# Controller for a motorised CMM probe head

**Who needs it**
- Operators of coordinate measuring machines, whose probe head must turn on command from the measuring computer.
- The box drives the head and reports its state. The head returns its angles as low DC voltages, which must stay undisturbed.

**What it must do**
- Run three 12 V head motors, 350 mA each.
- Show seven states at the front: on, ready, active, datum, obstruct, overload, stop.
- Offer 18 switched lines, set from outside and kept without power: ten serial, four probe options, four routing the probe signal.
- Let the user change the fuse, with a spare at hand, without opening the box. All other access needs a tool.
- Make no steady noise.

**Limits**
- Bench, or two thirds of a 19-inch bay (IEC 60297): 300 mm wide, 88.9 mm high in the bay, at most 250 mm deep.
- At most 3.2 kg.
- No screws or openings in the top. Cables apart, nothing stands out past the rear edge.
- 3,000 a year.

**Loads and surroundings**
- A second unit on top (30 N); a leaning hand anywhere on top (150 N); plugging in (60 N).
- Indoors, 10 to 40 °C, IP30.
- Mains 100 to 240 V ±10%, 50/60 Hz. Bare mains parts 6 mm from earthed metal, or insulated from it.

**Must mate with**
- Mains: IEC 60320 C14; fuses 5 x 20 mm.
- IEC 60807-3 with 4-40 locks: host 25-way plug, head 15-way socket, hand unit 9-way socket, probing bus 9-way plug.
- Probe output: seven-pin IEC 60130-9 socket.
- Rack brackets: M5, two a side at mid-height, 32 and 82 mm behind the front edge, tightened to 2.5 N·m.

# The design

## What the bay, the motors and a leaning hand ask for

- **Bay.** The case is 289.3 mm wide and 88 mm high, which leaves 0.9 mm of the 2U height. The 3.5 mm feet are stuck on, and are peeled off for a rack.
- **Power.** Three motors take 3 x 0.35 = 1.05 A at 12 V. With all three stalled I estimate about 2 A, so the supply is a 2.5 A type.
- **Top.** The worst case is 150 N at mid-span, far from any wall.
- **Interference.** Mains, switched motors and low feedback voltages share one box. That calls for closed, earthed metal around them.

## Main choices

| Question | Chosen | Alternative | Why it loses |
|---|---|---|---|
| Enclosure | Moulded case round a closed steel chassis | Painted steel box alone | Lighter, but it puts sheet edges round the rear recess, where hands plug in |
| | | Boards on bosses in a plastic case | No earthed screen |
| Rear fittings | Two rows on two stacked boards | One row | Bodies and inlet flange add up to 289 mm; the panel is 282.5 mm |
| Cover | Four screws from below | Snap hooks | A hand could open them |
| Rack points | Steel pillars on the chassis | Threads in the plastic wall | 2.5 N·m on M5 clamps with 2.5/(0.2 x 0.005) = 2,500 N, and ABS creeps under that |
| Settings | Slide switches | Stored settings | They cannot be set or read with the mains off |

## Rear face in two rows

Standing the inlet on end would save a single row only on paper: 8 mm would remain for all the gaps. In two rows the connector axes lie 26.6 mm apart, set by 25 mm pillars and a 1.6 mm board. The main board carries head, bus, DIN socket and two switch banks. The serial board above it carries host, hand unit and the ten-pole bank. The banks have 10 + 4 + 2 x 2 = 18 poles.

Both panels lie 10 mm inside the case. The rocker reaches furthest out, 7.7 mm from the panel, so it stays inside the rim.

In depth, the inlet with its tabs takes 42 mm, the loom has 55 mm to bend in, and the supply takes 76 mm. With 27 mm in front of the supply and both recesses, the case comes to 220 mm.

## A top that can be leaned on

The cover's roof is 2.5 mm ABS with seven ribs, 9 mm deep, running from side to side. They stop 0.5 mm above the steel lid. A hand presses them onto the lid, which then shares the load.

The lid is 1.2 mm steel, about 196 mm from front to rear support. As a simply supported plate it sags about 0.015 x 150 x 196²/33,200 = 2.6 mm. The serial board's connectors lie more than 20 mm below it. Sheet of 1.6 mm would be stiffer, but tray and lid have about 0.17 m² of sheet: 0.17 x 0.0004 x 7,850 = 0.53 kg more, and 3.4 kg breaks the mass limit. A 1.6 mm lid alone would stay within it, but there is room for the sag over the boards, so I keep 1.2 mm. Over the inlet there is only 0.5 mm.

The seam lies level with the lid's top, so lifting the cover exposes every lid screw. The side laps are 3 mm off centre, and a cover turned round will not close.

## Steel held in plastic

The chassis is screwed to four hollow bosses of the base. Their farthest screw is 128 mm from the centre. ABS grows about 68 x 10⁻⁶ per kelvin more than steel, so 30 K moves it 128 x 68 x 10⁻⁶ x 30 = 0.26 mm. The 4.5 mm holes give an M3 screw 0.75 mm each way, under large washers. The heads end 0.8 mm inside the underside, so they take none of the bay's height.

The bracket pillars screw into nuts on embossed seats of the tray and end 0.6 mm outside the case. A bracket therefore clamps on steel only.

## Mains path

Live passes the inlet's fuse, then with neutral the two-pole rocker; both reach the supply in a shrink sleeve tied to the tray. Earth has its own M4 stud. The supply's underside stands 8.8 mm above the steel. If leads project 3 mm, 5.8 mm of air remains, which is too little, so an insulating film lies beneath.

## Pieces and processes at 3,000 a year

| Piece | Material | Process | What it asks of the shape |
|---|---|---|---|
| Base, top cover | ABS V0 | Injection moulding, textured paint | Even walls, draft, cored posts; slides for the base's square sides |
| Tray, screen lid | Steel DC01, 1.2 mm, zinc plated | Turret punch, press brake | One bend radius, corner reliefs, threads in drawn collars |
| Rear panel | Steel DC01, 1.5 mm, zinc plated | Turret punch | A shaped punch for each connector size |
| Front panel | Aluminium 5052-H32, 2 mm, bare | Turret punch | Clinched studs that bond it to the tray |
| Front overlay | Polyester film, 0.25 mm | Die cutting | Set back from the panel's edges |
| Barrier | PC V0 film, 0.5 mm | Die cutting | Wide webs round the holes |
| Three boards | FR4, 1.6 mm | Etched and soldered | The two rear boards are notched for a case post |

## Bought parts

They include the open-frame supply, the inlet with rocker and fuse drawer, connectors, switch banks, 5 mm LEDs, clinch hardware, pillars, blanking plugs and feet. The drawer holds the working fuse and a spare.

## Order of assembly

1. Press the hardware into tray and front panel. Lay on the overlay, nut the panel to the tray through the open rear, and fit the lamp board.
2. Fit barrier and supply, then the rear panel with its inlet.
3. Draw the main board to the rear panel by its screw locks and only then screw it down, so that the connectors set its place. Do the same with the serial board.
4. Connect the looms and screw on the lid.
5. Bring the base up from below, fit its four screws, then the bracket pillars.
6. Fit cover, feet, plugs and fuses.

## Check against the brief

| Target | Verdict |
|---|---|
| Width 300 mm | Met: 292.1 mm over the blanking plugs |
| Height 88.9 mm in the bay | Met without feet at nominal size only: 88 mm; warp and paint to be measured |
| Depth 250 mm | Met: 220 mm |
| Mass 3.2 kg | Met: rated 2.86 kg |
| Three motors | Supply met: 1.05 A of 2.5 A; motor drivers and stall current to be tested |
| Angle voltages undisturbed | To be tested: mains, motor drivers and feedback share one screen |
| Seven states | Partly met: seven LEDs, but four are red, so the overlay still needs its legends |
| 18 lines, kept without power | Met |
| Fuse and spare from outside; tool for the rest | Met |
| No steady noise | Met: no fan. About 5 W of heat over 0.15 m² at 8 W/m²K warms the surface 4 K; inside temperature at 40 °C to be tested |
| Plain top, nothing past the rear | Met |
| Second unit, 30 N | Met: 7.5 N a foot, 20 mm from the side wall, gives about 4 MPa in the end ribs |
| Leaning hand, 150 N | To be tested, at mid-span and over the inlet |
| Plugging, 60 N | To be tested, because the cut-outs weaken the panel |
| IP30 | Met at nominal sizes: the widest gap beside the panels is 1.2 mm, and a 2.5 mm rod must stay out |
| Mains input | Met: 85 to 264 V |
| Mains spacing | Inlet tabs met, 12 mm below the lid; film under the supply; the supply's own screw clearances to be tested |
| Connectors and rack points | Met in type, thread and place; the rack points' 2.5 N·m to be tested |

Weak spots, of which I accept the second and third; the first and last stay open:
- The lid clears the inlet's plastic body by only 0.5 mm, and will rest on it under a hand there. Inlet and rear panel must prove that they carry this, or the inlet must sit lower.
- Reaching the boards means 17 screws: four for the cover and thirteen for the lid.
- The bracket pillars must come out before the chassis leaves the base.
- Warp and paint on the mouldings have only 0.9 mm to use up in the bay. If the first mouldings need more, the case must become lower.

design.py (build123d, millimetres) builds the pieces and their assembly, and ends with product, the parts list, where each made piece names the folder of its shop programs. Its other words: bodies: what moves as one, the first standing still; joins: how the copies of a body hold; joints: a tree, each at 0 in the pose drawn; after: joints that move first; stops: copies that meet at the end of a range; cables: drawn only; order: each copy with the way it comes from, and how far; show: about six seconds of the product at work; comes_out: pulls right out; carries: the load of its use; yearly: how many are made in a year; spec: the ratings, loads, sizes and flows of such a product; harnesses: wires and cables with their ends, holds and runs, cut to length. Part 1 of 2:

FILE: design.py
"""Probe head controller for a coordinate measuring machine: a steel chassis in a moulded case."""
from math import radians, tan

from build123d import *


UP, DOWN = (Align.CENTER, Align.CENTER, Align.MIN), (Align.CENTER, Align.CENTER, Align.MAX)

# Case: two thirds of an IEC 60297 rack bay wide, 2U high
CASE_W, CASE_D, CASE_H, COVER_H = 289.3, 220, 88, 12
WALL, SIDE_WALL, EDGE_R, INSIDE_R, ROOT_R, RIM_R = 2.5, 2.2, 1, 0.8, 0.7, 0.5
FINE_DRAFT, DRAFT = 0.5, 1  # degrees
SEAM_GROOVE, RECESS, PLAY, SHEET_PLAY = 0.8, 10, 0.3, 0.5
TONGUE_W, TONGUE_L, TONGUE_H, TONGUE_Y = 1, 186, 3, -3  # lap of the seam, off centre so that the cover fits one way only
GATE_W, GATE_H = 12, 1.4  # a land without draft on the cover's rear rim, where its gate is cut off
FOOT_D, FOOT_H = 12, 3.5
FEET = [(x, y) for x in (-122, 122) for y in (-90, 90)]
POSTS = [(x, y) for x in (-123, 123) for y in (-70, 50)]  # the cover's screws go up inside them
POST_BORE, POST_WALL, POST_DRAFT, BOSS_D = 13.5, 1.6, 2, 8  # the bore narrows until it centres the screw's washer
RIBS, RIB_W, RIB_H, RIB_PITCH, RIB_LEAD = 7, 1.3, 9, 29, 2.5
BRACKET_YS, BRACKET_PILLAR = (-78, -28), (5, 8, 8, 7, 6)  # M5 rack bracket points: thread, flats, body, stud, depth
PLUG_HOLE, PLUG_HEAD, PLUG_T = 13, 16, 0.8  # the hole passes a socket for the pillar
BASE_H = CASE_H - COVER_H
ROOM_X, PANEL_Y = CASE_W / 2 - SIDE_WALL, CASE_D / 2 - RECESS
FLOOR_Z, MID_Z, SEAM_Z = FOOT_H + WALL, FOOT_H + CASE_H / 2, FOOT_H + BASE_H

# Holes for fasteners
M3_CLEAR, M3_LOOSE, M3_SINK, FLOOR_HOLE, BOARD_HOLE, PEG_HOLE = 3.4, 4, 6.3, 4.5, 3.6, 3.2
COLLAR_H, COLLAR_IN = 1.1, 6  # M3 collars drawn from the sheet, and how far they lie from the outside of a bend
CLINCH_HOLE, CLINCH_BODY = {3: 4.2, 5: 6.4}, {3: (6.3, 1.5), 5: (8.7, 2)}
INSERT_D, INSERT_L = 4, 5
NUTS = {3: (5.5, 2.4), 4: (7, 3.2)}  # ISO 4032: across flats, height
WASHER_T, LUG_T = 1, 0.8
PANEL_WASHER, TRAY_WASHER, CASE_WASHER = (6, 0.8), (9, 0.8), (7, 0.5)  # M3: across, thick

# Panels
PANEL_W, PANEL_H = 282.5, CASE_H - 2 * (WALL + SHEET_PLAY)
REAR_T, FRONT_T, OVERLAY_T, OVERLAY_R = 1.5, 2, 0.25, 0.5
OVERLAY_W, OVERLAY_H = PANEL_W - 2 * SHEET_PLAY, PANEL_H - 2 * SHEET_PLAY
REAR_Y, FRONT_Y = PANEL_Y - REAR_T, -PANEL_Y + OVERLAY_T + FRONT_T  # their inner faces
NOTCH_X, NOTCH_D = 120, 13
NOTCHES = [(NOTCH_X, MID_Z + side * PANEL_H / 2) for side in (-1, 1)]
FRONT_STUDS = [(x, MID_Z + z) for x in (-130, 130) for z in (-22, 22)]

# Tray and screen lid
SHEET, BEND_R, FLANGE, FRONT_FLANGE, LIP_X, FRONT_WALL_X = 1.2, 1, 10, 16, 105, 123
SETBACK = BEND_R + 1.5 * SHEET  # plain edges stop short of the bends beside them
LID_Z = SEAM_Z - SHEET  # just above the inlet
LID_NOTCH_W, LID_NOTCH_D = 12, 5  # passes the inlet's upper screw; the inlet's body shuts it
TRAY_H = LID_Z - FLOOR_Z
SCREW_PITCH, SCREW_X = 61.5, PANEL_W / 2 - COLLAR_IN
LOW_SCREWS = [((k - 1.5) * SCREW_PITCH, FLOOR_Z + COLLAR_IN) for k in range(4)]
TOP_SCREWS = [(x, LID_Z + COLLAR_IN) for x, _ in LOW_SCREWS[1:]]
SIDE_SCREWS = [(-SCREW_X, MID_Z), (SCREW_X, MID_Z)]
LID_SIDE_SCREWS = [(x, k * RIB_PITCH) for x in (-SCREW_X, SCREW_X) for k in (-1.5, 0.5, 2.5)]  # between the cover's ribs
LID_FRONT_SCREWS = [(x, FRONT_Y + COLLAR_IN) for x in (-114, -38, 38, 114)]
POST_HOLE, LID_POST_HOLE = 19, 14
PAD_D, PAD_H, PAD_PLAY = 16, 4, 1  # embossed seats for the bracket pillars and the base's bosses
TRAY_SCREWS = [(side * x, y) for side in (-1, 1) for x, y in ((120, -45), (85, 60))]
EARTH_AT = (-55, 72)
BRIDGES, BRIDGE_L, BRIDGE_W, BRIDGE_H = [(-110, 25), (-35, -60)], 18, 4, 3  # for cable ties

# Boards
BOARD_T, STANDOFF_L, PILLAR_L, LAMP_STANDOFF_L, TAIL_L = 1.6, 10, 25, 8, 3
BOARD_PILLAR = 3, 5.5, PILLAR_L, 6, 6
MAIN_Z = FLOOR_Z + STANDOFF_L
SERIAL_Z = MAIN_Z + BOARD_T + PILLAR_L
BOARD_CORNER, MAIN_CORNER, SERIAL_CORNER = (131.5, 97), (-18, -32), (4, 28)
PILLARS = [(x, y) for x in (12, 112) for y in (34, 76)]
MAIN_SCREWS = [(-12, -26), (112, -26)]
PITCH, TAIL_D, TAIL_HOLE = 2.54, 0.6, 1
DC_HEADER, SERIAL_RIBBON_X = (-9, -10), 88
SERIAL_NETS = ["+5V", "GND", "RXD", "TXD", "HAND_RXD", "HAND_TXD", "SCL", "GND", "SDA", "GND"]
LAMP_NETS = ["+5V", "GND", "SCL", "GND", "SDA", "GND"]

# Lamps: on, ready, active, datum, obstruct, overload, stop
LAMP_X, LAMP_Z, LAMP_PITCH = 71, 24, 15
LAMP_WINDOW, LAMP_HOLE, LAMP_PASS = 5.8, 6.6, 8  # in the overlay, the panel and the tray
LAMP_COLOURS = ["green", "green", "yellow", "red", "red", "red", "red"]
LAMP_XS = [(k - 3) * LAMP_PITCH for k in range(7)]
LAMPS = [(LAMP_X + x, LAMP_Z) for x in LAMP_XS]
LAMP_HOLES = [(x, z - MID_Z) for x, z in LAMPS]
LAMP_CORNERS, LAMP_SCREWS = [(-52, -7), (52, 25)], [(-45, 17), (45, 17)]
LAMP_STANDOFFS = [(LAMP_X + x, LAMP_Z + z) for x, z in LAMP_SCREWS]
LAMP_Y = FRONT_Y - FRONT_T + LAMP_STANDOFF_L

# D connectors to IEC 60807-3: ways, pins or socket, x, the board under it
D_CENTRES = {9: 25, 15: 33.3, 25: 47.04}
D_PITCH, D_ROWS, D_AXIS, D_METAL, D_SHELL_H, D_TAILS, D_BODY = 2.77, 2.84, 6.3, 0.4, 6, 9.12, 12.3
BUS, HEAD = (9, True, 113.5, MAIN_Z), (15, False, 53.5, MAIN_Z)
HAND, HOST = (9, False, 84.5, SERIAL_Z), (25, True, 36.5, SERIAL_Z)
D_CONNECTORS = [BUS, HEAD, HAND, HOST]
D_BACK, ROW_RISE = REAR_T + D_METAL, BOARD_T + D_AXIS
D_LEAN, D_CUT, LOCK_HOLE = 10, 1.3, 3.6
LOCK_D, LOCK_PITCH, LOCK_AF, LOCK_H, LOCK_STUD, BUSH_L = 2.84, 0.635, 4.75, 4.8, 5, 4  # 4-40 UNC
SCREW_LOCK = LOCK_D, LOCK_AF, LOCK_H, LOCK_STUD, BUSH_L
LOCKS = [(x + side * D_CENTRES[ways] / 2, z + ROW_RISE) for ways, _, x, z in D_CONNECTORS for side in (-1, 1)]

# Seven-pin socket to IEC 60130-9
DIN_X, DIN_AXIS, DIN_HOLE, DIN_CIRCLE = -4, 10.5, 17, 7
DIN_Z = MAIN_Z + BOARD_T + DIN_AXIS
DIN_TAILS = {6: (7.5, 12), 1: (7.5, 15), 4: (3.75, 15), 2: (0, 15), 5: (-3.75, 15), 3: (-7.5, 15), 7: (-7.5, 12), 0: (0, 5)}

# Switch banks: poles, x, the board under it
FORMAT, OPTION, OUTPUT = (10, 117, SERIAL_Z), (4, 85.5, MAIN_Z), (4, 20.5, MAIN_Z)
BANKS = [FORMAT, OPTION, OUTPUT]
BANK_H, BANK_ROWS, WINDOW_H, WINDOW_MORE = 10.6, (4.4, 12.02), 12, 2.8
SLIDER_H, SLIDER_TRAVEL, WELL_DEPTH = 4, 2, 1.5
COLOUR_CODE = ["#7a4a32", "#c8322d", "#f0782d", "#f0d237", "#2d9664", "#2d55a0", "#6e3c82", "#8c8c8c", "#f0ebdc", "#1e1e1e"]
# Each slider: its bank, its place there, its poles, 1 if it is up
SLIDERS = ([(FORMAT, k, 1, 1 if k in (1, 9) else -1) for k in range(10)]
           + [(OPTION, k, 1, 1 if k == 0 else -1) for k in range(4)] + [(OUTPUT, k, 2, 1) for k in range(2)])

# Inlet to IEC 60320 C14, seen from behind: rocker, fuse drawer, mouth
INLET_X, INLET_Z, INLET_SCREW_RISE, INLET_CUT = -100, 64, 20, (56.5, 28, 2)
INLET_FLANGE, INLET_FACE, MOUTH_AT, MOUTH_DEPTH = 3, 5, 18.5, 16.5
INLET_DEPTH, TAB_L, TABS = 34, 8, {"L": 0, "N": -10, "PE": -20}
INLET_SCREWS = [(INLET_X, INLET_Z + side * INLET_SCREW_RISE) for side in (-1, 1)]
ROCKER_AT, ROCKER_PIVOT, ROCKER_TILT = -15.5, 3, 9
DRAWER_AT, DRAWER_W, DRAWER_H = 3.5, 9.6, 24
DRAWER_L, FUSES = 20, [(1, 0, -6), (1, 0, -14)]

# Power supply
SUPPLY_X, SUPPLY_Y, SUPPLY_L, SUPPLY_W, SUPPLY_HOLES = -75, -35, 76.2, 50.8, (69.9, 44.5)
SUPPLY_SCREWS = [(SUPPLY_X + a * SUPPLY_HOLES[1] / 2, SUPPLY_Y + b * SUPPLY_HOLES[0] / 2) for a in (-1, 1) for b in (-1, 1)]
HEADER_AT, HEADER_H, HEADER_PITCH = 35, 11.6, 3.96  # JST VH
BARRIER_W, BARRIER_L, BARRIER_R, BARRIER_T, BARRIER_HOLE = 62, 88, 3, 0.5, 5


def cover_room():
    """The room under the cover, from the seam up."""
    with BuildPart() as room:
        with BuildSketch(Plane.XZ) as section:
            Trapezoid(2 * ROOM_X, COVER_H - WALL, 90 - DRAFT, align=(Align.CENTER, Align.MIN))
            fillet(section.vertices().group_by(Axis.Y)[-1], INSIDE_R)
        extrude(amount=CASE_D, both=True)
    return room.part


def base_room():
    """The room between the base's sides."""
    with BuildPart() as room:
        with BuildSketch(Plane.XZ) as section:
            with Locations((0, (BASE_H + WALL) / 2)):
                Trapezoid(2 * ROOM_X, BASE_H - WALL, 90 - FINE_DRAFT, rotation=180)
            fillet(section.vertices().group_by(Axis.Y)[0], INSIDE_R)
        extrude(amount=CASE_D, both=True)
    return room.part


def bracket_points(x, z):
    """The four rack bracket points, each facing outward."""
    return [Location((side * x, y, z), (0, side * 90, 0)) for side in (-1, 1) for y in BRACKET_YS]


def make_base():
    room, seat = base_room(), PAD_D / 2 - PAD_PLAY
    with BuildPart() as base:
        Box(CASE_W, CASE_D, BASE_H, align=UP)
        fillet(base.edges().filter_by_position(Axis.Z, 0, BASE_H - 1), EDGE_R)
        add(room, mode=Mode.SUBTRACT)
        fillet([e for e in base.edges(Select.NEW) if abs(e.center().Y) > PANEL_Y and e.center().Z < BASE_H - 1], RIM_R)
        with Locations((-CASE_W / 2, 0, BASE_H), (CASE_W / 2, 0, BASE_H)):
            Box(2 * SEAM_GROOVE, CASE_D, 2 * SEAM_GROOVE, mode=Mode.SUBTRACT)
        with BuildSketch(Pos(0, TONGUE_Y, BASE_H)):
            with GridLocations(2 * ROOM_X + TONGUE_W, 0, 2, 1):
                Rectangle(TONGUE_W, TONGUE_L)
        extrude(amount=TONGUE_H, taper=FINE_DRAFT)
        with BuildSketch(Plane.XY.offset(WALL)):
            with Locations(*POSTS):
                Circle(POST_BORE / 2 + POST_WALL)
        extrude(amount=BASE_H - WALL, taper=POST_DRAFT)
        fillet(base.edges(Select.LAST).group_by(Axis.Z)[0], ROOT_R)
        with BuildSketch():
            with Locations(*POSTS):
                Circle(POST_BORE / 2)
        extrude(amount=BASE_H - WALL, taper=POST_DRAFT, mode=Mode.SUBTRACT)
        fillet(base.edges(Select.LAST).group_by(Axis.Z)[-1], ROOT_R)
        with Locations(*POSTS):
            Hole(M3_CLEAR / 2)
        with Locations(*TRAY_SCREWS):  # hollow bosses sink the heads, and wide holes let the plastic move on the steel
            with Locations((0, 0, WALL)):
                Cone(seat + PAD_H, seat, PAD_H, align=UP)
            Cone(seat - 1 + PAD_H, seat - 1, PAD_H, align=UP, mode=Mode.SUBTRACT)
            Hole(FLOOR_HOLE / 2)
        with BuildSketch(Plane.XY.offset(WALL)):  # a rib shuts the rear panel's lower notch
            with Locations((NOTCH_X, REAR_Y - SETBACK / 2)):
                Rectangle(NOTCH_D + 6, RIB_W)
        extrude(amount=NOTCH_D / 2 + 1, taper=FINE_DRAFT)
        with Locations(*bracket_points(CASE_W / 2, CASE_H / 2)):
            Hole(PLUG_HOLE / 2, 2 * WALL)
    return base.part


def cover_ribs():
    """Ribs from side to side, which bear on the screen lid under load; their bevelled ends catch the base's tongues."""
    with BuildPart() as ribs:
        with BuildSketch(Plane((0, 0, COVER_H - WALL), (0, 1, 0), (-1, 0, 0))) as section:
            Rectangle(RIBS * RIB_PITCH, WALL / 2, align=(Align.CENTER, Align.MAX))
            with GridLocations(RIB_PITCH, 0, RIBS, 1):
                Trapezoid(RIB_W, RIB_H, 90 - DRAFT, align=(Align.CENTER, Align.MIN))
            fillet(section.vertices().group_by(Axis.Y)[1].sort_by(Axis.X)[1:-1], ROOT_R)
        extrude(amount=ROOM_X + TONGUE_W / 2, both=True)
        with GridLocations(2 * ROOM_X, 0, 2, 1):
            Box(RIB_LEAD, CASE_D, RIB_LEAD, rotation=(0, 45, 0), mode=Mode.SUBTRACT)
    return ribs.part


def make_top_cover():
    room, ribs = cover_room(), cover_ribs()
    with BuildPart() as cover:
        with BuildSketch():
            RectangleRounded(CASE_W, CASE_D, 1.5 * EDGE_R)
        extrude(amount=COVER_H, taper=FINE_DRAFT)
        fillet(cover.edges().group_by(Axis.Z)[-1], EDGE_R)
        add(room, mode=Mode.SUBTRACT)
        add(ribs)
        with Locations((0, (CASE_D - WALL) / 2, COVER_H - WALL)):
            Box(GATE_W, WALL, GATE_H, align=UP)
        with BuildSketch(Pos(0, TONGUE_Y)):
            with GridLocations(2 * ROOM_X + TONGUE_W, 0, 2, 1):
                Rectangle(TONGUE_W + PLAY, TONGUE_L + 2 * PLAY)
        extrude(amount=TONGUE_H + PLAY, taper=DRAFT, mode=Mode.SUBTRACT)
        with BuildSketch(Plane.XY.offset(COVER_H - WALL)):
            with Locations(*POSTS):
                Circle(BOSS_D / 2)
        extrude(amount=WALL - COVER_H, taper=FINE_DRAFT)
        fillet(cover.edges(Select.LAST).group_by(Axis.Z)[-1], ROOT_R)
        with Locations(*POSTS):
            Cylinder(INSERT_D / 2, COVER_H - WALL, align=UP, mode=Mode.SUBTRACT)
    return cover.part


def folded(*corners):
    """Section of bent sheet, given by its outside corners, anticlockwise."""
    with BuildSketch() as section:
        with BuildLine():
            FilletPolyline(*corners, radius=BEND_R + SHEET)
            offset(amount=SHEET, side=Side.LEFT)
        make_face()
    return section.sketch


def tapped_collars(places, thickness=SHEET):
    """Draws an M3 collar up from the sheet's face at each place."""
    with Locations(*places):
        Cylinder((3 + thickness) / 2, COLLAR_H, align=UP)
        Hole(3 / 2, thickness)


def make_tray():
    half, front, rear, relief = PANEL_W / 2, FRONT_Y + SETBACK, REAR_Y - SETBACK, SETBACK + SHEET
    channel = folded((FLANGE - half, TRAY_H), (-half, TRAY_H), (-half, 0), (half, 0), (half, TRAY_H), (half - FLANGE, TRAY_H))
    side = folded((half - FRONT_FLANGE, FRONT_Y), (half, FRONT_Y), (half, REAR_Y), (half - FLANGE, REAR_Y))
    wall = folded((FRONT_Y + FLANGE, TRAY_H), (FRONT_Y, TRAY_H), (FRONT_Y, 0), (front, 0))
    lip = folded((rear, 0), (REAR_Y, 0), (REAR_Y, FLANGE))
    with BuildPart() as tray:
        extrude(Plane.XZ.offset(-rear) * channel, rear - front, dir=(0, -1, 0))
        flanges = extrude(Plane.XY.offset(relief) * side, TRAY_H - 2 * relief, dir=(0, 0, 1))
        mirror(flanges, Plane.YZ)
        extrude(Plane.YZ * wall, FRONT_WALL_X, both=True)
        extrude(Plane.YZ * lip, LIP_X, both=True)
        with Locations(*POSTS):
            Hole(POST_HOLE / 2, SHEET)
        with Locations(*PILLARS, *MAIN_SCREWS, *SUPPLY_SCREWS):
            Hole(CLINCH_HOLE[3] / 2, SHEET)
        with Locations(EARTH_AT):
            Hole(4 / 2, SHEET)
        with Locations(*[facing_front(x, z - FLOOR_Z, FRONT_Y) for x, z in FRONT_STUDS]):
            Hole(M3_LOOSE / 2, SHEET)
        with Locations(*[facing_front(x, z - FLOOR_Z, FRONT_Y) for x, z in LAMPS + LAMP_STANDOFFS]):
            Hole(LAMP_PASS / 2, SHEET)
        for places, nut in ((TRAY_SCREWS, 3), ([place * Rot(180, 0, 0) for place in bracket_points(half, MID_Z - FLOOR_Z)], 5)):
            with Locations(*places):
                with Locations((0, 0, SHEET)):
                    Cone(PAD_D / 2 + PAD_H, PAD_D / 2, PAD_H, align=UP)
                Cone(PAD_D / 2 + PAD_H, PAD_D / 2, PAD_H, align=UP, mode=Mode.SUBTRACT)
                Hole(CLINCH_HOLE[nut] / 2, PAD_H + SHEET)
        tapped_collars([facing_front(x, z - FLOOR_Z, REAR_Y - SHEET) for x, z in LOW_SCREWS + SIDE_SCREWS])
        tapped_collars([facing_down(x, y, TRAY_H - SHEET) for x, y in LID_SIDE_SCREWS + LID_FRONT_SCREWS])
        for x, y in BRIDGES:
            for z, mode in ((SHEET, Mode.ADD), (0, Mode.SUBTRACT)):
                with BuildSketch(facing_front(x, z, y)):
                    Trapezoid(BRIDGE_L, BRIDGE_H, 45, align=(Align.CENTER, Align.MIN))
                extrude(amount=BRIDGE_W / 2, both=True, mode=mode)
    return tray.part


def make_screen_lid():
    section = folded((FRONT_Y + SHEET_PLAY, 0), (REAR_Y, 0), (REAR_Y, FLANGE))  # the lip shuts the rear panel's upper notch
    with BuildPart() as lid:
        extrude(Plane.YZ * section, PANEL_W / 2, both=True)
        with Locations((INLET_X, REAR_Y)):
            Box(LID_NOTCH_W, 2 * LID_NOTCH_D, FLANGE, align=UP, mode=Mode.SUBTRACT)
        with Locations(*POSTS):
            Hole(LID_POST_HOLE / 2)
        with Locations(*LID_SIDE_SCREWS, *LID_FRONT_SCREWS):
            Hole(M3_LOOSE / 2)
        tapped_collars([facing_front(x, z - LID_Z, REAR_Y - SHEET) for x, z in TOP_SCREWS])
    return lid.part


def d_size(ways, grow):
    """A D socket's shell, grown all round: mean width, height and corner radius."""
    return D_CENTRES[ways] - 9.1 + 2 * grow, 7.9 + 2 * grow, min(2.5 + grow, 3.2)


def d_shape(ways, grow):
    width, height, radius = d_size(ways, grow)
    with BuildSketch() as shape:
        Trapezoid(width + height * tan(radians(D_LEAN)), height, 90 - D_LEAN, rotation=180)
        fillet(shape.vertices(), radius)
    return shape.sketch


def make_rear_panel():
    cutouts = [Pos(x, z + ROW_RISE) * d_shape(ways, D_CUT) for ways, _, x, z in D_CONNECTORS]
    with BuildPart() as panel:
        with BuildSketch():
            Rectangle(PANEL_W, PANEL_H)
        extrude(amount=REAR_T)
        with BuildSketch(Pos(0, -MID_Z)):
            add(cutouts)
            for poles, x, z in BANKS:
                with Locations((x, z + ROW_RISE)):
                    Rectangle(poles * PITCH + WINDOW_MORE, WINDOW_H)
            with Locations((INLET_X, INLET_Z)):
                RectangleRounded(*INLET_CUT)
            with Locations((DIN_X, DIN_Z)):
                Circle(DIN_HOLE / 2)
            with Locations(*NOTCHES):
                Circle(NOTCH_D / 2)
            with Locations(*LOCKS):
                Circle(LOCK_HOLE / 2)
            with Locations(*LOW_SCREWS, *SIDE_SCREWS, *TOP_SCREWS):
                Circle(M3_CLEAR / 2)
        extrude(amount=REAR_T, mode=Mode.SUBTRACT)
        tapped_collars([(x, z - MID_Z, REAR_T) for x, z in INLET_SCREWS], REAR_T)
    return panel.part


def make_front_panel():
    with BuildPart() as panel:
        Box(PANEL_W, PANEL_H, FRONT_T, align=UP)
        with Locations(*LAMP_HOLES):
            Hole(LAMP_HOLE / 2)
        with Locations(*[(x, z - MID_Z) for x, z in FRONT_STUDS]):
            Hole(3 / 2)
        with Locations(*[(x, z - MID_Z) for x, z in LAMP_STANDOFFS]):
            Hole(CLINCH_HOLE[3] / 2)
    return panel.part


def make_front_overlay():
    with BuildPart() as overlay:
        with BuildSketch():
            RectangleRounded(OVERLAY_W, OVERLAY_H, OVERLAY_R)
        extrude(amount=OVERLAY_T)
        with Locations(*LAMP_HOLES):
            Hole(LAMP_WINDOW / 2)
    return overlay.part


def make_barrier():
    with BuildPart() as barrier:
        with BuildSketch():
            RectangleRounded(BARRIER_L, BARRIER_W, BARRIER_R)
        extrude(amount=BARRIER_T)
        with GridLocations(*SUPPLY_HOLES, 2, 2):
            Hole(BARRIER_HOLE / 2)
    return barrier.part


def d_pins(ways):
    """Each contact of a D connector: across, above the axis, and its tail's depth behind the panel's face."""
    rows = ((ways + 1) // 2, D_ROWS / 2), (ways // 2, -D_ROWS / 2)
    return [((k - (count - 1) / 2) * D_PITCH, v, D_BACK + D_TAILS + v) for count, v in rows for k in range(count)]


def bank_tails(poles):
    """Each tail of a switch bank in pin order: across, and its depth behind the panel's face."""
    row = [(k - (poles - 1) / 2) * PITCH for k in range(poles)]
    return [(u, BANK_ROWS[0]) for u in row] + [(u, BANK_ROWS[1]) for u in reversed(row)]


def connector_board(corner, level, screws, tails=()):
    """A bare board at the rear panel, notched for a post and drilled for the fittings on its level."""
    (x0, y0), (x1, y1) = corner, BOARD_CORNER
    tails = [*tails, *[(x - u, PANEL_Y - depth) for ways, _, x, z in D_CONNECTORS if z == level for u, _, depth in d_pins(ways)],
             *[(x - u, PANEL_Y - depth) for poles, x, z in BANKS if z == level for u, depth in bank_tails(poles)]]
    with BuildPart() as board:
        with BuildSketch() as outline:
            with Locations(corner):
                Rectangle(x1 - x0, y1 - y0, align=Align.MIN)
            with Locations(POSTS[-1]):
                Rectangle(POST_HOLE, POST_HOLE, mode=Mode.SUBTRACT)
            fillet(outline.vertices(), 1)
            with Locations(*screws):
                Circle(BOARD_HOLE / 2, mode=Mode.SUBTRACT)
            with Locations(*[(x, PANEL_Y - D_BACK - D_TAILS) for x, z in LOCKS if z == level + ROW_RISE]):
                Circle(PEG_HOLE / 2, mode=Mode.SUBTRACT)
            with Locations(*tails):
                Circle(TAIL_HOLE / 2, mode=Mode.SUBTRACT)
        extrude(amount=BOARD_T)
    return board.part


def make_main_board():
    return connector_board(MAIN_CORNER, MAIN_Z, PILLARS + MAIN_SCREWS, [(DIN_X - u, PANEL_Y - depth) for u, depth in DIN_TAILS.values()])


def make_serial_board():
    return connector_board(SERIAL_CORNER, SERIAL_Z, PILLARS)


def make_lamp_board():
    (x0, y0), (x1, y1) = LAMP_CORNERS
    with BuildPart() as board:
        with BuildSketch():
            with Locations((x0, y0)):
                RectangleRounded(x1 - x0, y1 - y0, 1, align=Align.MIN)
            with Locations(*LAMP_SCREWS):
                Circle(BOARD_HOLE / 2, mode=Mode.SUBTRACT)
            with Locations(*[(x, 0) for x in LAMP_XS]), GridLocations(PITCH, 0, 2, 1):
                Circle(TAIL_HOLE / 2, mode=Mode.SUBTRACT)
        extrude(amount=BOARD_T)
    return board.part


# Bought fittings of the rear panel: z = 0 is the panel's face, and z points out of the case

def make_d_shell(ways, male):
    outside = 0.65 if male else 0
    wall, bore = d_shape(ways, outside), d_shape(ways, outside - D_METAL)
    with BuildPart() as shell:
        with BuildSketch(Plane.XY.offset(-D_BACK)):
            RectangleRounded(D_CENTRES[ways] + 5.8, 12.5, 1)
        extrude(amount=D_METAL)
        extrude(Pos(Z=-REAR_T) * wall, D_SHELL_H)
        extrude(Pos(Z=-D_BACK) * bore, D_SHELL_H + D_METAL, mode=Mode.SUBTRACT)
        with Locations((0, 0, -REAR_T)), GridLocations(D_CENTRES[ways], 0, 2, 1):
            Cylinder(2.3, BUSH_L, align=DOWN)
            Hole(LOCK_D / 2)
    return shell.part


def make_d_contacts(ways, male):
    tip = D_SHELL_H - REAR_T - 0.8
    with BuildPart() as contacts:
        for u, v, depth in d_pins(ways):
            with Locations((u, v, tip)):
                Cylinder(0.5 if male else 0.7, tip + depth + TAIL_D, align=DOWN)
                if not male:
                    Hole(0.5, 4.5)
            with Locations(Location((u, v, -depth), (90, 0, 0))):
                Box(TAIL_D, TAIL_D, v + D_AXIS + TAIL_L, align=UP)
        with Locations(Location((0, 3 - D_AXIS, -D_BACK - D_TAILS), (90, 0, 0))), GridLocations(D_CENTRES[ways], 0, 2, 1):
            Box(PEG_HOLE - 0.3, D_METAL, 3 + TAIL_L, align=UP)  # board locks
    return contacts.part


def make_d_insulator(ways, male):
    nose, contacts = d_shape(ways, (0.65 if male else 0) - D_METAL), make_d_contacts(ways, male)
    with BuildPart() as insulator:
        with Locations((0, 0, -D_BACK)):
            Box(D_CENTRES[ways] + 5.8, 2 * D_AXIS, D_BODY, align=DOWN)
            with Locations((0, D_AXIS - 2.5)), GridLocations(D_CENTRES[ways] + 1, 0, 2, 1):
                Box(6, 2 * D_AXIS, D_BODY, align=DOWN, mode=Mode.SUBTRACT)
        extrude(Pos(Z=-D_BACK) * nose, D_METAL + (0 if male else D_SHELL_H))
        add(contacts, mode=Mode.SUBTRACT)
        with Locations(*[(u, v, 0) for u, v, _ in d_pins(ways)]):
            Cylinder(0.7, D_SHELL_H, align=UP, mode=Mode.SUBTRACT)
    return insulator.part


def din_pins():
    return PolarLocations(DIN_CIRCLE / 2, 7, 135, 270, endpoint=True)


def make_din_contacts():
    with BuildPart() as contacts:
        with BuildSketch(Plane.XY.offset(-1)):
            with din_pins():
                Circle(1)
                Circle(1.45 / 2, mode=Mode.SUBTRACT)
        extrude(amount=-8)
        with Locations((0, 0, 0.5)), PolarLocations(7.3, 6):
            Box(0.8, 2.6, 9, align=DOWN)  # screen fingers
        with Locations(*[Location((u, 3 - DIN_AXIS, -depth), (90, 0, 0)) for u, depth in DIN_TAILS.values()]):
            Box(TAIL_D, TAIL_D, 3 + TAIL_L, align=UP)
    return contacts.part


def make_din_socket():
    contacts = make_din_contacts()
    with BuildPart() as socket:
        with Locations((0, 0, -D_BACK)):
            Box(2 * DIN_AXIS, 2 * DIN_AXIS, 15, align=DOWN)
            Cylinder(DIN_HOLE / 2 - 0.4, D_BACK + 0.5, align=UP)
        with BuildSketch(Plane.XY.offset(0.5)):
            Circle(13.8 / 2)
            Circle(11.6 / 2, mode=Mode.SUBTRACT)
            with Locations((0, 5.5)):
                Rectangle(2.6, 2.6)  # keyway
            with din_pins():
                Circle(0.8)
        extrude(amount=-9.5, mode=Mode.SUBTRACT)
        add(contacts, mode=Mode.SUBTRACT)
    return socket.part


def make_switch_bank(poles):
    with BuildPart() as bank:
        Box(poles * PITCH + 1.6, BANK_H, D_BACK, align=DOWN)
        with Locations((0, (BANK_H / 2 - D_AXIS) / 2, -D_BACK)):
            Box(poles * PITCH + 1.6, BANK_H / 2 + D_AXIS, D_BODY, align=DOWN)
        Box(poles * PITCH, SLIDER_H + SLIDER_TRAVEL, WELL_DEPTH, align=DOWN, mode=Mode.SUBTRACT)
        with Locations(*[Location((u, -D_AXIS, -depth), (90, 0, 0)) for u, depth in bank_tails(poles)]):
            Box(TAIL_D, TAIL_D, TAIL_L, align=UP)
    return bank.part


def make_slider(poles):
    with BuildPart() as slider:
        with BuildSketch(Plane.YZ):
            Rectangle(SLIDER_H, WELL_DEPTH, align=(Align.CENTER, Align.MAX))
            Trapezoid(2, 1.2, 75, align=(Align.CENTER, Align.MIN))
        extrude(amount=poles * PITCH / 2 - 0.15, both=True)
    return slider.part


def make_inlet_contacts():
    with BuildPart() as contacts:
        with Locations((MOUTH_AT, 0, INLET_FACE - MOUTH_DEPTH - 2)):
            with Locations((-2, -7), (-2, 7)):
                Box(4, 2, 14, align=UP)
            with Locations((2, 0)):
                Box(4, 2, 17, align=UP)  # earth makes first
        with Locations(*[(u, 0, 2 - INLET_DEPTH) for u in TABS.values()]):
            Box(0.8, 4.8, TAB_L + 2, align=DOWN)
    return contacts.part


def make_inlet():
    contacts, (width, height, radius) = make_inlet_contacts(), INLET_CUT
    with BuildPart() as inlet:
        with BuildSketch() as flange:
            Polygon((32, -15), (32, 15), (0, 24.8), (-32, 15), (-32, -15), (0, -24.8))
            fillet(flange.vertices(), 5)
        extrude(amount=INLET_FLANGE)
        with BuildSketch():
            RectangleRounded(60, 28, 2.5)
        extrude(amount=INLET_FACE)
        fillet(inlet.edges().group_by(Axis.Z)[-1], 0.8)
        with BuildSketch():
            RectangleRounded(width - 0.4, height - 0.4, radius)
        extrude(amount=-INLET_DEPTH)
        with BuildSketch(Pos(MOUTH_AT, 0, INLET_FACE)) as mouth:
            Polygon((-8.2, -12.2), (3.2, -12.2), (8.2, -7.2), (8.2, 7.2), (3.2, 12.2), (-8.2, 12.2))
            fillet(mouth.vertices().group_by(Axis.X)[0], 2.5)
        extrude(amount=-MOUTH_DEPTH, mode=Mode.SUBTRACT)
        with BuildSketch(Pos(ROCKER_AT, 0, INLET_FACE)):  # seam round the switch's frame
            Rectangle(21.5, 24.5)
            Rectangle(20.5, 23.5, mode=Mode.SUBTRACT)
        extrude(amount=-1, mode=Mode.SUBTRACT)
        with Locations((ROCKER_AT, 0, INLET_FACE)):
            Box(15.5, 19, 8, align=DOWN, mode=Mode.SUBTRACT)
        with Locations((DRAWER_AT, 0, INLET_FACE)):
            Box(DRAWER_W + PLAY, DRAWER_H + PLAY, DRAWER_L, align=DOWN, mode=Mode.SUBTRACT)
        with Locations((0, 0, INLET_FLANGE)), GridLocations(0, 2 * INLET_SCREW_RISE, 1, 2):
            CounterSinkHole(M3_CLEAR / 2, M3_SINK / 2, INLET_FLANGE, 90)
        add(contacts, mode=Mode.SUBTRACT)
    return inlet.part


def make_rocker():
    with BuildPart() as rocker:
        with BuildSketch(Plane.XZ):
            with BuildLine():
                Polyline((-7, 3.6), (-6.6, -3), (6.6, -3), (7, 3.6))
                ThreePointArc((7, 3.6), (0, 2.6), (-7, 3.6))
            make_face()
        extrude(amount=9.3, both=True)
    return rocker.part


def make_fuse_drawer():
    with BuildPart() as drawer:
        Box(DRAWER_W, DRAWER_H, DRAWER_L, align=DOWN)
        with Locations(*FUSES):  # seats for IEC 60127 fuses, 5 x 20
            Cylinder(2.65, 20.6, rotation=(90, 0, 0), mode=Mode.SUBTRACT)
            Box(DRAWER_W, 20.6, 4.6, align=(Align.MIN, Align.CENTER, Align.CENTER), mode=Mode.SUBTRACT)
    return drawer.part


def make_fuse():
    with BuildPart() as fuse:
        Cylinder(2.4, 20)
        with Locations((0, 0, -7.5), (0, 0, 7.5)):
            Cylinder(2.6, 5)
    return fuse.part


# The bought supply: mains comes in at its own -x; only its large parts are drawn

def make_supply_board():
    with BuildPart() as board:
        Box(SUPPLY_L, SUPPLY_W, BOARD_T, align=UP)
        with GridLocations(*SUPPLY_HOLES, 2, 2):
            Hole(PEG_HOLE / 2)
    return board.part


def make_supply_coils():
    with BuildPart() as coils:
        with Locations((7.5, 2, BOARD_T + 11.5)):
            Box(15, 28, 19)
            Box(21, 15, 23)
        with Locations((-20, -10, BOARD_T)):
            Box(10, 12, 16, align=UP)
    return coils.part


def make_supply_capacitors():
    with BuildPart() as cans:
        with Locations((-12, 10, BOARD_T)):
            Cylinder(6.5, 22, align=UP)
        with Locations((23.5, -8.5, BOARD_T), (23.5, 8.5, BOARD_T)):
            Cylinder(4, 17, align=UP)
    return cans.part


def make_supply_headers():
    with BuildPart() as headers:
        for end, ways in ((-1, 3), (1, 2)):
            with Locations((end * HEADER_AT, 0, BOARD_T)):
                Box(6, ways * HEADER_PITCH, 3, align=UP)
                with GridLocations(0, (ways - 1) * HEADER_PITCH, 1, 2):
                    Box(1.1, 1.1, HEADER_H - BOARD_T, align=UP)
    return headers.part


# Standard parts

def make_led():
    with BuildPart() as led:
        Cylinder(2.5, 8.6, align=UP)
        fillet(led.edges().sort_by(Axis.Z)[-1], 2.4)
        Cylinder(2.9, 1, align=UP)
        with GridLocations(PITCH, 0, 2, 1):
            Box(0.5, 0.5, 4, align=DOWN)
    return led.part


def cross_recess():
    with BuildPart() as cross:
        for plane in (Plane.XZ, Plane.YZ):
            with BuildSketch(plane):
                Polygon((-1.5, 0), (-0.5, -1.5), (0.5, -1.5), (1.5, 0), align=None)
            extrude(amount=0.35, both=True)
    return cross.part


def make_pan_screw(d, length):
    cross = cross_recess()
    with BuildPart() as screw:
        Cylinder(d / 2 + 1.3, 2.4, align=UP)
        fillet(screw.edges().sort_by(Axis.Z)[-1], 1.2)
        Cylinder(d / 2, length, align=DOWN)
        chamfer(screw.edges().sort_by(Axis.Z)[0], 0.4)
        add(Pos(Z=2.4) * cross, mode=Mode.SUBTRACT)
    return screw.part


def make_countersunk_screw(length):
    cross = cross_recess()
    with BuildPart() as screw:
        with BuildSketch(Plane.XZ):
            Polygon((0, 0), (0, -length), (1.2, -length), (1.5, 0.3 - length), (1.5, -1.65), (2.75, -0.4), (2.75, 0), align=None)
        revolve()
        add(cross, mode=Mode.SUBTRACT)
    return screw.part


def make_pillar(d, across, height, stud, depth):
    with BuildPart() as pillar:
        with BuildSketch():
            RegularPolygon(across / 2, 6, major_radius=False)
        extrude(amount=height)
        Cylinder(d / 2, stud, align=DOWN)
        with Locations((0, 0, height)):
            Hole(d / 2, depth)
    return pillar.part


def make_nut(d):
    with BuildPart() as nut:
        with BuildSketch():
            RegularPolygon(NUTS[d][0] / 2, 6, major_radius=False)
        extrude(amount=NUTS[d][1])
        Hole(d / 2)
    return nut.part


def make_clinch_nut(d):
    with BuildPart() as nut:
        Cylinder(CLINCH_BODY[d][0] / 2, CLINCH_BODY[d][1], align=UP)
        Cylinder(CLINCH_HOLE[d] / 2, 0.9, align=DOWN)
        Hole(d / 2)
    return nut.part


def make_sleeve(bore, outside, length, align=UP):
    """A standoff, insert or washer."""
    with BuildPart() as sleeve:
        Cylinder(outside / 2, length, align=align)
        Hole(bore / 2)
    return sleeve.part


def make_stud(d, length):
    with BuildPart() as stud:
        Cylinder(d / 2, length, align=UP)
        chamfer(stud.edges().sort_by(Axis.Z)[-1], 0.4)
    return stud.part


def make_blanking_plug():
    with BuildPart() as plug:
        Cylinder(PLUG_HEAD / 2, PLUG_T, align=UP)
        Cylinder(1.5, 5, align=DOWN)
        with Locations(*[(0, 0, -depth) for depth in (1.2, 2.4, 3.6)]):  # fins of 5.6, folded back in the thread
            Cone(1.5, 5 / 2, 0.8, align=DOWN)
    return plug.part


def make_foot():
    with BuildPart() as foot:
        Cone(FOOT_D / 2 - 1, FOOT_D / 2, FOOT_H, align=DOWN)
    return foot.part


# Places

def facing_rear(x, z, y=PANEL_Y):
    return Location(Plane((x, y, z), (-1, 0, 0), (0, 1, 0)))


def facing_front(x, z, y):
    return Location((x, y, z), (90, 0, 0))


def facing_down(x, y, z):
    return Location((x, y, z), (180, 0, 0))


def in_row(fitting):
    return facing_rear(fitting[-2], fitting[-1] + ROW_RISE)


def lamp_places(colour):
    return [facing_front(*at, LAMP_Y) for at, c in zip(LAMPS, LAMP_COLOURS) if c == colour]

AT_INLET = facing_rear(INLET_X, INLET_Z)
AT_ROCKER = AT_INLET * Location((ROCKER_AT, 0, ROCKER_PIVOT), (0, ROCKER_TILT, 0))
AT_DRAWER = AT_INLET * Pos(DRAWER_AT, 0, INLET_FACE)
AT_SUPPLY = Location((SUPPLY_X, SUPPLY_Y, MAIN_Z), (0, 0, -90))
AT_SLIDERS = [in_row(bank) * Pos(((k + 0.5) * poles - bank[0] / 2) * PITCH, up * SLIDER_TRAVEL / 2) for bank, k, poles, up in SLIDERS]
PAD_X = PANEL_W / 2 - PAD_H
BRACKET_X = PAD_X + BRACKET_PILLAR[2]  # the pillars end just outside the case, so a bracket is clamped on steel only
LUG_Z = FLOOR_Z + SHEET + WASHER_T + NUTS[4][1]  # the earth lug lies between two nuts
EARTH_WASHER_ZS = FLOOR_Z + SHEET, LUG_Z + LUG_T

if __name__ == "__main__":
    slider, twin_slider, led, fuse, foot = make_slider(1), make_slider(2), make_led(), make_fuse(), make_foot()
    pan_screw, long_screw, inlet_screw = make_pan_screw(3, 6), make_pan_screw(3, 8), make_countersunk_screw(8)
    plug, clinch_nut, bracket_nut, bracket_pillar = make_blanking_plug(), make_clinch_nut(3), make_clinch_nut(5), make_pillar(*BRACKET_PILLAR)
    standoff, lamp_standoff = make_sleeve(3, CLINCH_HOLE[3], STANDOFF_L), make_sleeve(3, CLINCH_HOLE[3], LAMP_STANDOFF_L)
    pillar, screw_lock = make_pillar(*BOARD_PILLAR), make_pillar(*SCREW_LOCK)
    insert, washer = make_sleeve(3, INSERT_D, INSERT_L, DOWN), make_sleeve(4.3, 8, WASHER_T)
    panel_washer, tray_washer, case_washer = make_sleeve(3.2, *PANEL_WASHER), make_sleeve(3.2, *TRAY_WASHER), make_sleeve(3.2, *CASE_WASHER)
    panel_stud, panel_nut, earth_nut = make_stud(3, 8), make_nut(3), make_nut(4)
    assembly = Compound(children=[
        Location((0, 0, FOOT_H)) * make_base(),  # Base-1
        Location((0, 0, SEAM_Z)) * make_top_cover(),  # Top cover-1
        Location((0, 0, FLOOR_Z)) * make_tray(),  # Tray-1
        Location((0, 0, LID_Z)) * make_screen_lid(),  # Screen lid-1
        facing_front(0, MID_Z, PANEL_Y) * make_rear_panel(),  # Rear panel-1
        facing_front(0, MID_Z, FRONT_Y) * make_front_panel(),  # Front panel-1
        facing_front(0, MID_Z, FRONT_Y - FRONT_T) * make_front_overlay(),  # Front overlay-1
        Location((SUPPLY_X, SUPPLY_Y, FLOOR_Z + SHEET), (0, 0, -90)) * make_barrier(),  # Barrier-1
        Location((0, 0, MAIN_Z)) * make_main_board(),  # Main board-1
        Location((0, 0, SERIAL_Z)) * make_serial_board(),  # Serial board-1
        facing_front(LAMP_X, LAMP_Z, LAMP_Y + BOARD_T) * make_lamp_board(),  # Lamp board-1
        *[place * led for place in lamp_places("green")],  # Green LED
        *[place * led for place in lamp_places("yellow")],  # Yellow LED
        *[place * led for place in lamp_places("red")],  # Red LED
        in_row(BUS) * make_d_shell(*BUS[:2]),  # Bus plug shell-1
        in_row(BUS) * make_d_insulator(*BUS[:2]),  # Bus plug insulator-1
        in_row(BUS) * make_d_contacts(*BUS[:2]),  # Bus plug contacts-1
        in_row(HEAD) * make_d_shell(*HEAD[:2]),  # Head socket shell-1
        in_row(HEAD) * make_d_insulator(*HEAD[:2]),  # Head socket insulator-1
        in_row(HEAD) * make_d_contacts(*HEAD[:2]),  # Head socket contacts-1
        in_row(HAND) * make_d_shell(*HAND[:2]),  # Hand unit socket shell-1
        in_row(HAND) * make_d_insulator(*HAND[:2]),  # Hand unit socket insulator-1
        in_row(HAND) * make_d_contacts(*HAND[:2]),  # Hand unit socket contacts-1
        in_row(HOST) * make_d_shell(*HOST[:2]),  # Host plug shell-1
        in_row(HOST) * make_d_insulator(*HOST[:2]),  # Host plug insulator-1
        in_row(HOST) * make_d_contacts(*HOST[:2]),  # Host plug contacts-1
        *[facing_rear(x, z) * screw_lock for x, z in LOCKS],  # Screw lock
        facing_rear(DIN_X, DIN_Z) * make_din_socket(),  # DIN socket-1
        facing_rear(DIN_X, DIN_Z) * make_din_contacts(),  # DIN contacts-1
        in_row(FORMAT) * make_switch_bank(FORMAT[0]),  # Format switch-1
        in_row(OPTION) * make_switch_bank(OPTION[0]),  # Option switch-1
        in_row(OUTPUT) * make_switch_bank(OUTPUT[0]),  # Output switch-1
        AT_SLIDERS[0] * slider,  # Slider 1-1
        AT_SLIDERS[1] * slider,  # Slider 2-1
        AT_SLIDERS[2] * slider,  # Slider 3-1
        AT_SLIDERS[3] * slider,  # Slider 4-1
        AT_SLIDERS[4] * slider,  # Slider 5-1
        AT_SLIDERS[5] * slider,  # Slider 6-1
        AT_SLIDERS[6] * slider,  # Slider 7-1
        AT_SLIDERS[7] * slider,  # Slider 8-1
        AT_SLIDERS[8] * slider,  # Slider 9-1
        AT_SLIDERS[9] * slider,  # Slider 10-1
        AT_SLIDERS[10] * slider,  # Slider 11-1
        AT_SLIDERS[11] * slider,  # Slider 12-1
        AT_SLIDERS[12] * slider,  # Slider 13-1
        AT_SLIDERS[13] * slider,  # Slider 14-1
        AT_SLIDERS[14] * twin_slider,  # Slider 15-1
        AT_SLIDERS[15] * twin_slider,  # Slider 16-1
        AT_INLET * make_inlet(),  # Inlet-1
        AT_INLET * make_inlet_contacts(),  # Inlet contacts-1
        AT_ROCKER * make_rocker(),  # Rocker-1
        AT_DRAWER * make_fuse_drawer(),  # Fuse drawer-1
        *[AT_DRAWER * Location(at, (90, 0, 0)) * fuse for at in FUSES],  # Fuse
        AT_SUPPLY * make_supply_board(),  # Supply board-1
        AT_SUPPLY * make_supply_coils(),  # Supply coils-1
        AT_SUPPLY * make_supply_capacitors(),  # Supply capacitors-1
        AT_SUPPLY * make_supply_headers(),  # Supply headers-1
        *[Location((x, y, FLOOR_Z)) * standoff for x, y in PILLARS + MAIN_SCREWS + SUPPLY_SCREWS],  # Standoff
        *[Location((x, y, MAIN_Z + BOARD_T)) * pillar for x, y in PILLARS],  # Pillar
        *[Location((x, y, MAIN_Z + BOARD_T)) * pan_screw for x, y in MAIN_SCREWS + SUPPLY_SCREWS],  # Board screw
        *[Location((x, y, SERIAL_Z + BOARD_T)) * pan_screw for x, y in PILLARS],  # Board screw
        *[facing_rear(x, z, LAMP_Y + BOARD_T) * pan_screw for x, z in LAMP_STANDOFFS],  # Board screw
        *[facing_rear(x, z, FRONT_Y - FRONT_T) * lamp_standoff for x, z in LAMP_STANDOFFS],  # Panel standoff
        *[facing_rear(x, z, FRONT_Y - FRONT_T) * panel_stud for x, z in FRONT_STUDS],  # Panel stud
        *[facing_rear(x, z, FRONT_Y + SHEET) * panel_washer for x, z in FRONT_STUDS],  # Panel washer
        *[facing_rear(x, z, FRONT_Y + SHEET + PANEL_WASHER[1]) * panel_nut for x, z in FRONT_STUDS],  # Panel nut
        *[facing_rear(x, z) * pan_screw for x, z in LOW_SCREWS + SIDE_SCREWS + TOP_SCREWS],  # Panel screw
        *[Location((x, y, LID_Z + SHEET)) * pan_screw for x, y in LID_SIDE_SCREWS + LID_FRONT_SCREWS],  # Lid screw
        *[Location((x, y, FLOOR_Z + PAD_H + SHEET)) * clinch_nut for x, y in TRAY_SCREWS],  # Clinch nut
        *[facing_down(x, y, FOOT_H + PAD_H) * tray_washer for x, y in TRAY_SCREWS],  # Tray washer
        *[facing_down(x, y, FOOT_H + PAD_H - TRAY_WASHER[1]) * long_screw for x, y in TRAY_SCREWS],  # Tray screw
        *[facing_rear(x, z, PANEL_Y + INLET_FLANGE) * inlet_screw for x, z in INLET_SCREWS],  # Inlet screw
        *[place * Rot(180, 0, 0) * bracket_nut for place in bracket_points(PAD_X - SHEET, MID_Z)],  # Bracket nut
        *[place * bracket_pillar for place in bracket_points(PAD_X, MID_Z)],  # Bracket pillar
        *[place * plug for place in bracket_points(BRACKET_X, MID_Z)],  # Blanking plug
        Location((*EARTH_AT, FLOOR_Z)) * make_stud(4, 12),  # Earth stud-1
        *[Location((*EARTH_AT, z)) * washer for z in EARTH_WASHER_ZS],  # Toothed washer
        *[Location((*EARTH_AT, z + WASHER_T)) * earth_nut for z in EARTH_WASHER_ZS],  # Earth nut
        *[facing_down(x, y, SEAM_Z) * insert for x, y in POSTS],  # Insert
        *[facing_down(x, y, SEAM_Z - WALL) * case_washer for x, y in POSTS],  # Case washer
        *[facing_down(x, y, SEAM_Z - WALL - CASE_WASHER[1]) * long_screw for x, y in POSTS],  # Case screw
        *[Location((x, y, FOOT_H)) * foot for x, y in FEET],  # Foot
    ])


def copies(name, last, first=1):
    return [f"{name}-{k}" for k in range(first, last + 1)]


def put(names, way, travel=20):
    return {"put": names, "from": way, "travel": travel}


def thread(male, d, pitch, z0, z1, x=0):
    return {"male": male, "d": d, "pitch": pitch, "from": [x, 0, z0], "to": [x, 0, z1]}


def pillar_threads(pitch, d, _, height, stud, depth):
    return thread(True, d, pitch, 0, -stud), thread(False, d, pitch, height, height - depth)


def bought(name, material, finish, grams, *threads):
    return {"bought": name, "material": material, "finish": finish, "grams": grams, "threads": list(threads)}


def d_pieces(name, ways, male):
    sold = f"D-sub connector, {ways}-way {'plug' if male else 'socket'}, right angle, for boards"
    bushes = [thread(False, LOCK_D, LOCK_PITCH, -REAR_T, -REAR_T - BUSH_L, side * D_CENTRES[ways] / 2) for side in (-1, 1)]
    return {f"{name} shell": bought(sold, "steel", "nickel", 1.4 + ways / 15, *bushes),
            f"{name} insulator": bought(sold, "PBT-GF30 V0", "black plastic", 2 + ways / 4),
            f"{name} contacts": bought(sold, "brass", "gold", ways / 10)}


def d_copies(name):
    return [f"{name} {part}-1" for part in ("shell", "insulator", "contacts")]


def tab(pin):
    return [INLET_X - TABS[pin], PANEL_Y - INLET_DEPTH - TAB_L, INLET_Z]


def header(ways, end):
    return {"on": "Supply headers-1", "by": f"JST VH {ways}", "at": [SUPPLY_X, SUPPLY_Y + end * HEADER_AT, MAIN_Z + HEADER_H], "out": ABOVE, "row": RIGHT}


def tie(bridge, bundle):
    return {"tie": "Tray-1", "at": [*bridge, FLOOR_Z + SHEET + BRIDGE_H + bundle / 2], "along": RIGHT}


def ribbon(nets):
    return {"kind": f"ribbon {len(nets)}-way", "from": "main", "to": "far",
            "cores": [[net, str(pin), str(pin), "red" if pin == 1 else "grey", 0.25 if net in ("+5V", "GND") else 0.01] for pin, net in enumerate(nets, 1)]}


ABOVE, BELOW, BEHIND, AHEAD, LEFT, RIGHT = [0, 0, 1], [0, 0, -1], [0, 1, 0], [0, -1, 0], [-1, 0, 0], [1, 0, 0]
BOARD_WAY = [[0, -8, 0], [-3, 0, 0], [0, 0, 80]]  # out of the rear panel, past the tray's flange, and up
CASE_FINISH, YELLOW_ZINC = "#303136 paint", "#c9a878 zinc steel"
INLET = "IEC appliance inlet with two-pole switch, fuse and filter, C14, 2 A 250 V, screwed"
SUPPLY = "open frame power supply 85-264 V to 12 V, 2.5 A, 30 W"
DIN = "DIN socket, 7 pins, right angle, for boards"
SWITCHES = {FORMAT: ("Format switch", "DIP slide switch, 10 single-pole ways, right angle"),
            OPTION: ("Option switch", "DIP slide switch, 4 single-pole ways, right angle"),
            OUTPUT: ("Output switch", "DIP slide switch, 2 double-pole ways, right angle")}
BANK_COPIES = {bank: [f"{SWITCHES[bank][0]}-1", *[f"Slider {n}-1" for n, s in enumerate(SLIDERS, 1) if s[0] == bank]] for bank in BANKS}
LEDS = copies("Green LED", 2) + copies("Yellow LED", 1) + copies("Red LED", 4)

product = {
    "name": "CMM probe head controller",
    "yearly": 3000,
    "pieces": {
        "Base": {"folder": "base", "material": "ABS V0", "finish": CASE_FINISH},
        "Top cover": {"folder": "top_cover", "material": "ABS V0", "finish": CASE_FINISH},
        "Tray": {"folder": "tray", "material": "steel DC01", "finish": YELLOW_ZINC},
        "Screen lid": {"folder": "screen_lid", "material": "steel DC01", "finish": YELLOW_ZINC},
        "Rear panel": {"folder": "rear_panel", "material": "steel DC01", "finish": YELLOW_ZINC},
        "Front panel": {"folder": "front_panel", "material": "aluminium 5052-H32", "finish": "aluminium"},
        "Front overlay": {"folder": "front_overlay", "material": "polyester film", "finish": "black plastic"},
        "Barrier": {"folder": "barrier", "material": "PC V0", "finish": "white plastic"},
        "Main board": {"folder": "main_board", "material": "FR4", "finish": "green circuit board"},
        "Serial board": {"folder": "serial_board", "material": "FR4", "finish": "green circuit board"},
        "Lamp board": {"folder": "lamp_board", "material": "FR4", "finish": "green circuit board"},
        "Green LED": {"bought": "LED 5", "finish": "green plastic"},
        "Yellow LED": {"bought": "LED 5", "finish": "yellow plastic"},
        "Red LED": {"bought": "LED 5", "finish": "red plastic"},
        **d_pieces("Bus plug", *BUS[:2]), **d_pieces("Head socket", *HEAD[:2]),
        **d_pieces("Hand unit socket", *HAND[:2]), **d_pieces("Host plug", *HOST[:2]),
        "Screw lock": bought("D-sub female screw lock 4-40 UNC", "brass", "nickel", 0.9, *pillar_threads(LOCK_PITCH, *SCREW_LOCK)),
        "DIN socket": bought(DIN, "PBT-GF30 V0", "black plastic", 6),
        "DIN contacts": bought(DIN, "brass", "nickel", 2),
        **{name: bought(sold, "PBT-GF30 V0", "white plastic", bank[0] / 2) for bank, (name, sold) in SWITCHES.items()},
        **{f"Slider {n}": bought(SWITCHES[bank][1], "PA6", f"{COLOUR_CODE[k]} plastic", 0.02) for n, (bank, k, _, _) in enumerate(SLIDERS, 1)},
        "Inlet": bought(INLET, "PA6 V0", "black plastic", 80),
        "Inlet contacts": bought(INLET, "brass", "nickel", 4),
        "Rocker": bought(INLET, "PA6 V0", "black plastic", 1.5),
        "Fuse drawer": bought(INLET, "PA6 V0", "black plastic", 4),
        "Fuse": bought("fuse 5 x 20, T 2 A 250 V, high breaking capacity", "ceramic", "white ceramic", 1),
        "Supply board": bought(SUPPLY, "circuit board", "green circuit board", 13.5),
        "Supply coils": bought(SUPPLY, "ferrite and copper wire", "yellow tape", 37.5),
        "Supply capacitors": bought(SUPPLY, "aluminium, sleeved", "black sleeve", 15),
        "Supply headers": bought(SUPPLY, "nylon", "white nylon", 2),
        "Standoff": {"bought": "STANDOFF M3x10"},
        "Pillar": bought("brass board pillar M3 x 25, male and female", "brass", "brass", 5.6, *pillar_threads(0.5, *BOARD_PILLAR)),
        "Board screw": {"bought": "ISO7045 M3x6"},
        "Panel standoff": {"bought": "STANDOFF M3x8"},
        "Panel stud": {"bought": "STUD M3x8"},
        "Panel nut": {"bought": "ISO4032 M3"},
        "Panel screw": {"bought": "ISO7045 M3x6", "finish": "blackened steel"},
        "Panel washer": bought("toothed lock washer M3, DIN 6797 A", "spring steel", "zinc steel", 0.05),
        "Lid screw": {"bought": "ISO7045 M3x6"},
        "Clinch nut": {"bought": "CLINCH M3"},
        "Tray washer": bought("large washer ISO7093 M3, 9 x 0.8, zinc steel", "mild steel", "zinc steel", 0.35),
        "Tray screw": {"bought": "ISO7045 M3x8"},
        "Inlet screw": bought("cross-recessed countersunk screw ISO 7046 M3x8", "steel", "zinc steel", 0.5, thread(True, 3, 0.5, -1.65, -8)),
        "Bracket nut": {"bought": "CLINCH M5"},
        "Bracket pillar": bought("male-female hexagon standoff M5 x 8 + 7, 8 across flats, steel", "steel", "zinc steel", 3.6,
                                 *pillar_threads(0.8, *BRACKET_PILLAR)),
        "Blanking plug": bought("fir-tree push-in plug for M5 holes, stem 5, flat head 16", "PA6", "black plastic", 0.25),
        "Earth stud": {"bought": "STUD M4x12"},
        "Toothed washer": bought("toothed lock washer M4, DIN 6797 A", "spring steel", "zinc steel", 0.15),
        "Earth nut": {"bought": "ISO4032 M4"},
        "Insert": {"bought": "INSERT M3x5"},
        "Case washer": {"bought": "ISO7089 M3"},
        "Case screw": {"bought": "ISO7045 M3x8"},
        "Foot": {"bought": "FOOT 12x3.5"},
    },
    "bodies": {"case": [], "rocker": ["Rocker-1"], "drawer": ["Fuse drawer-1", *copies("Fuse", 2)],
               **{f"slider {n}": [f"Slider {n}-1"] for n, _ in enumerate(SLIDERS, 1)}},
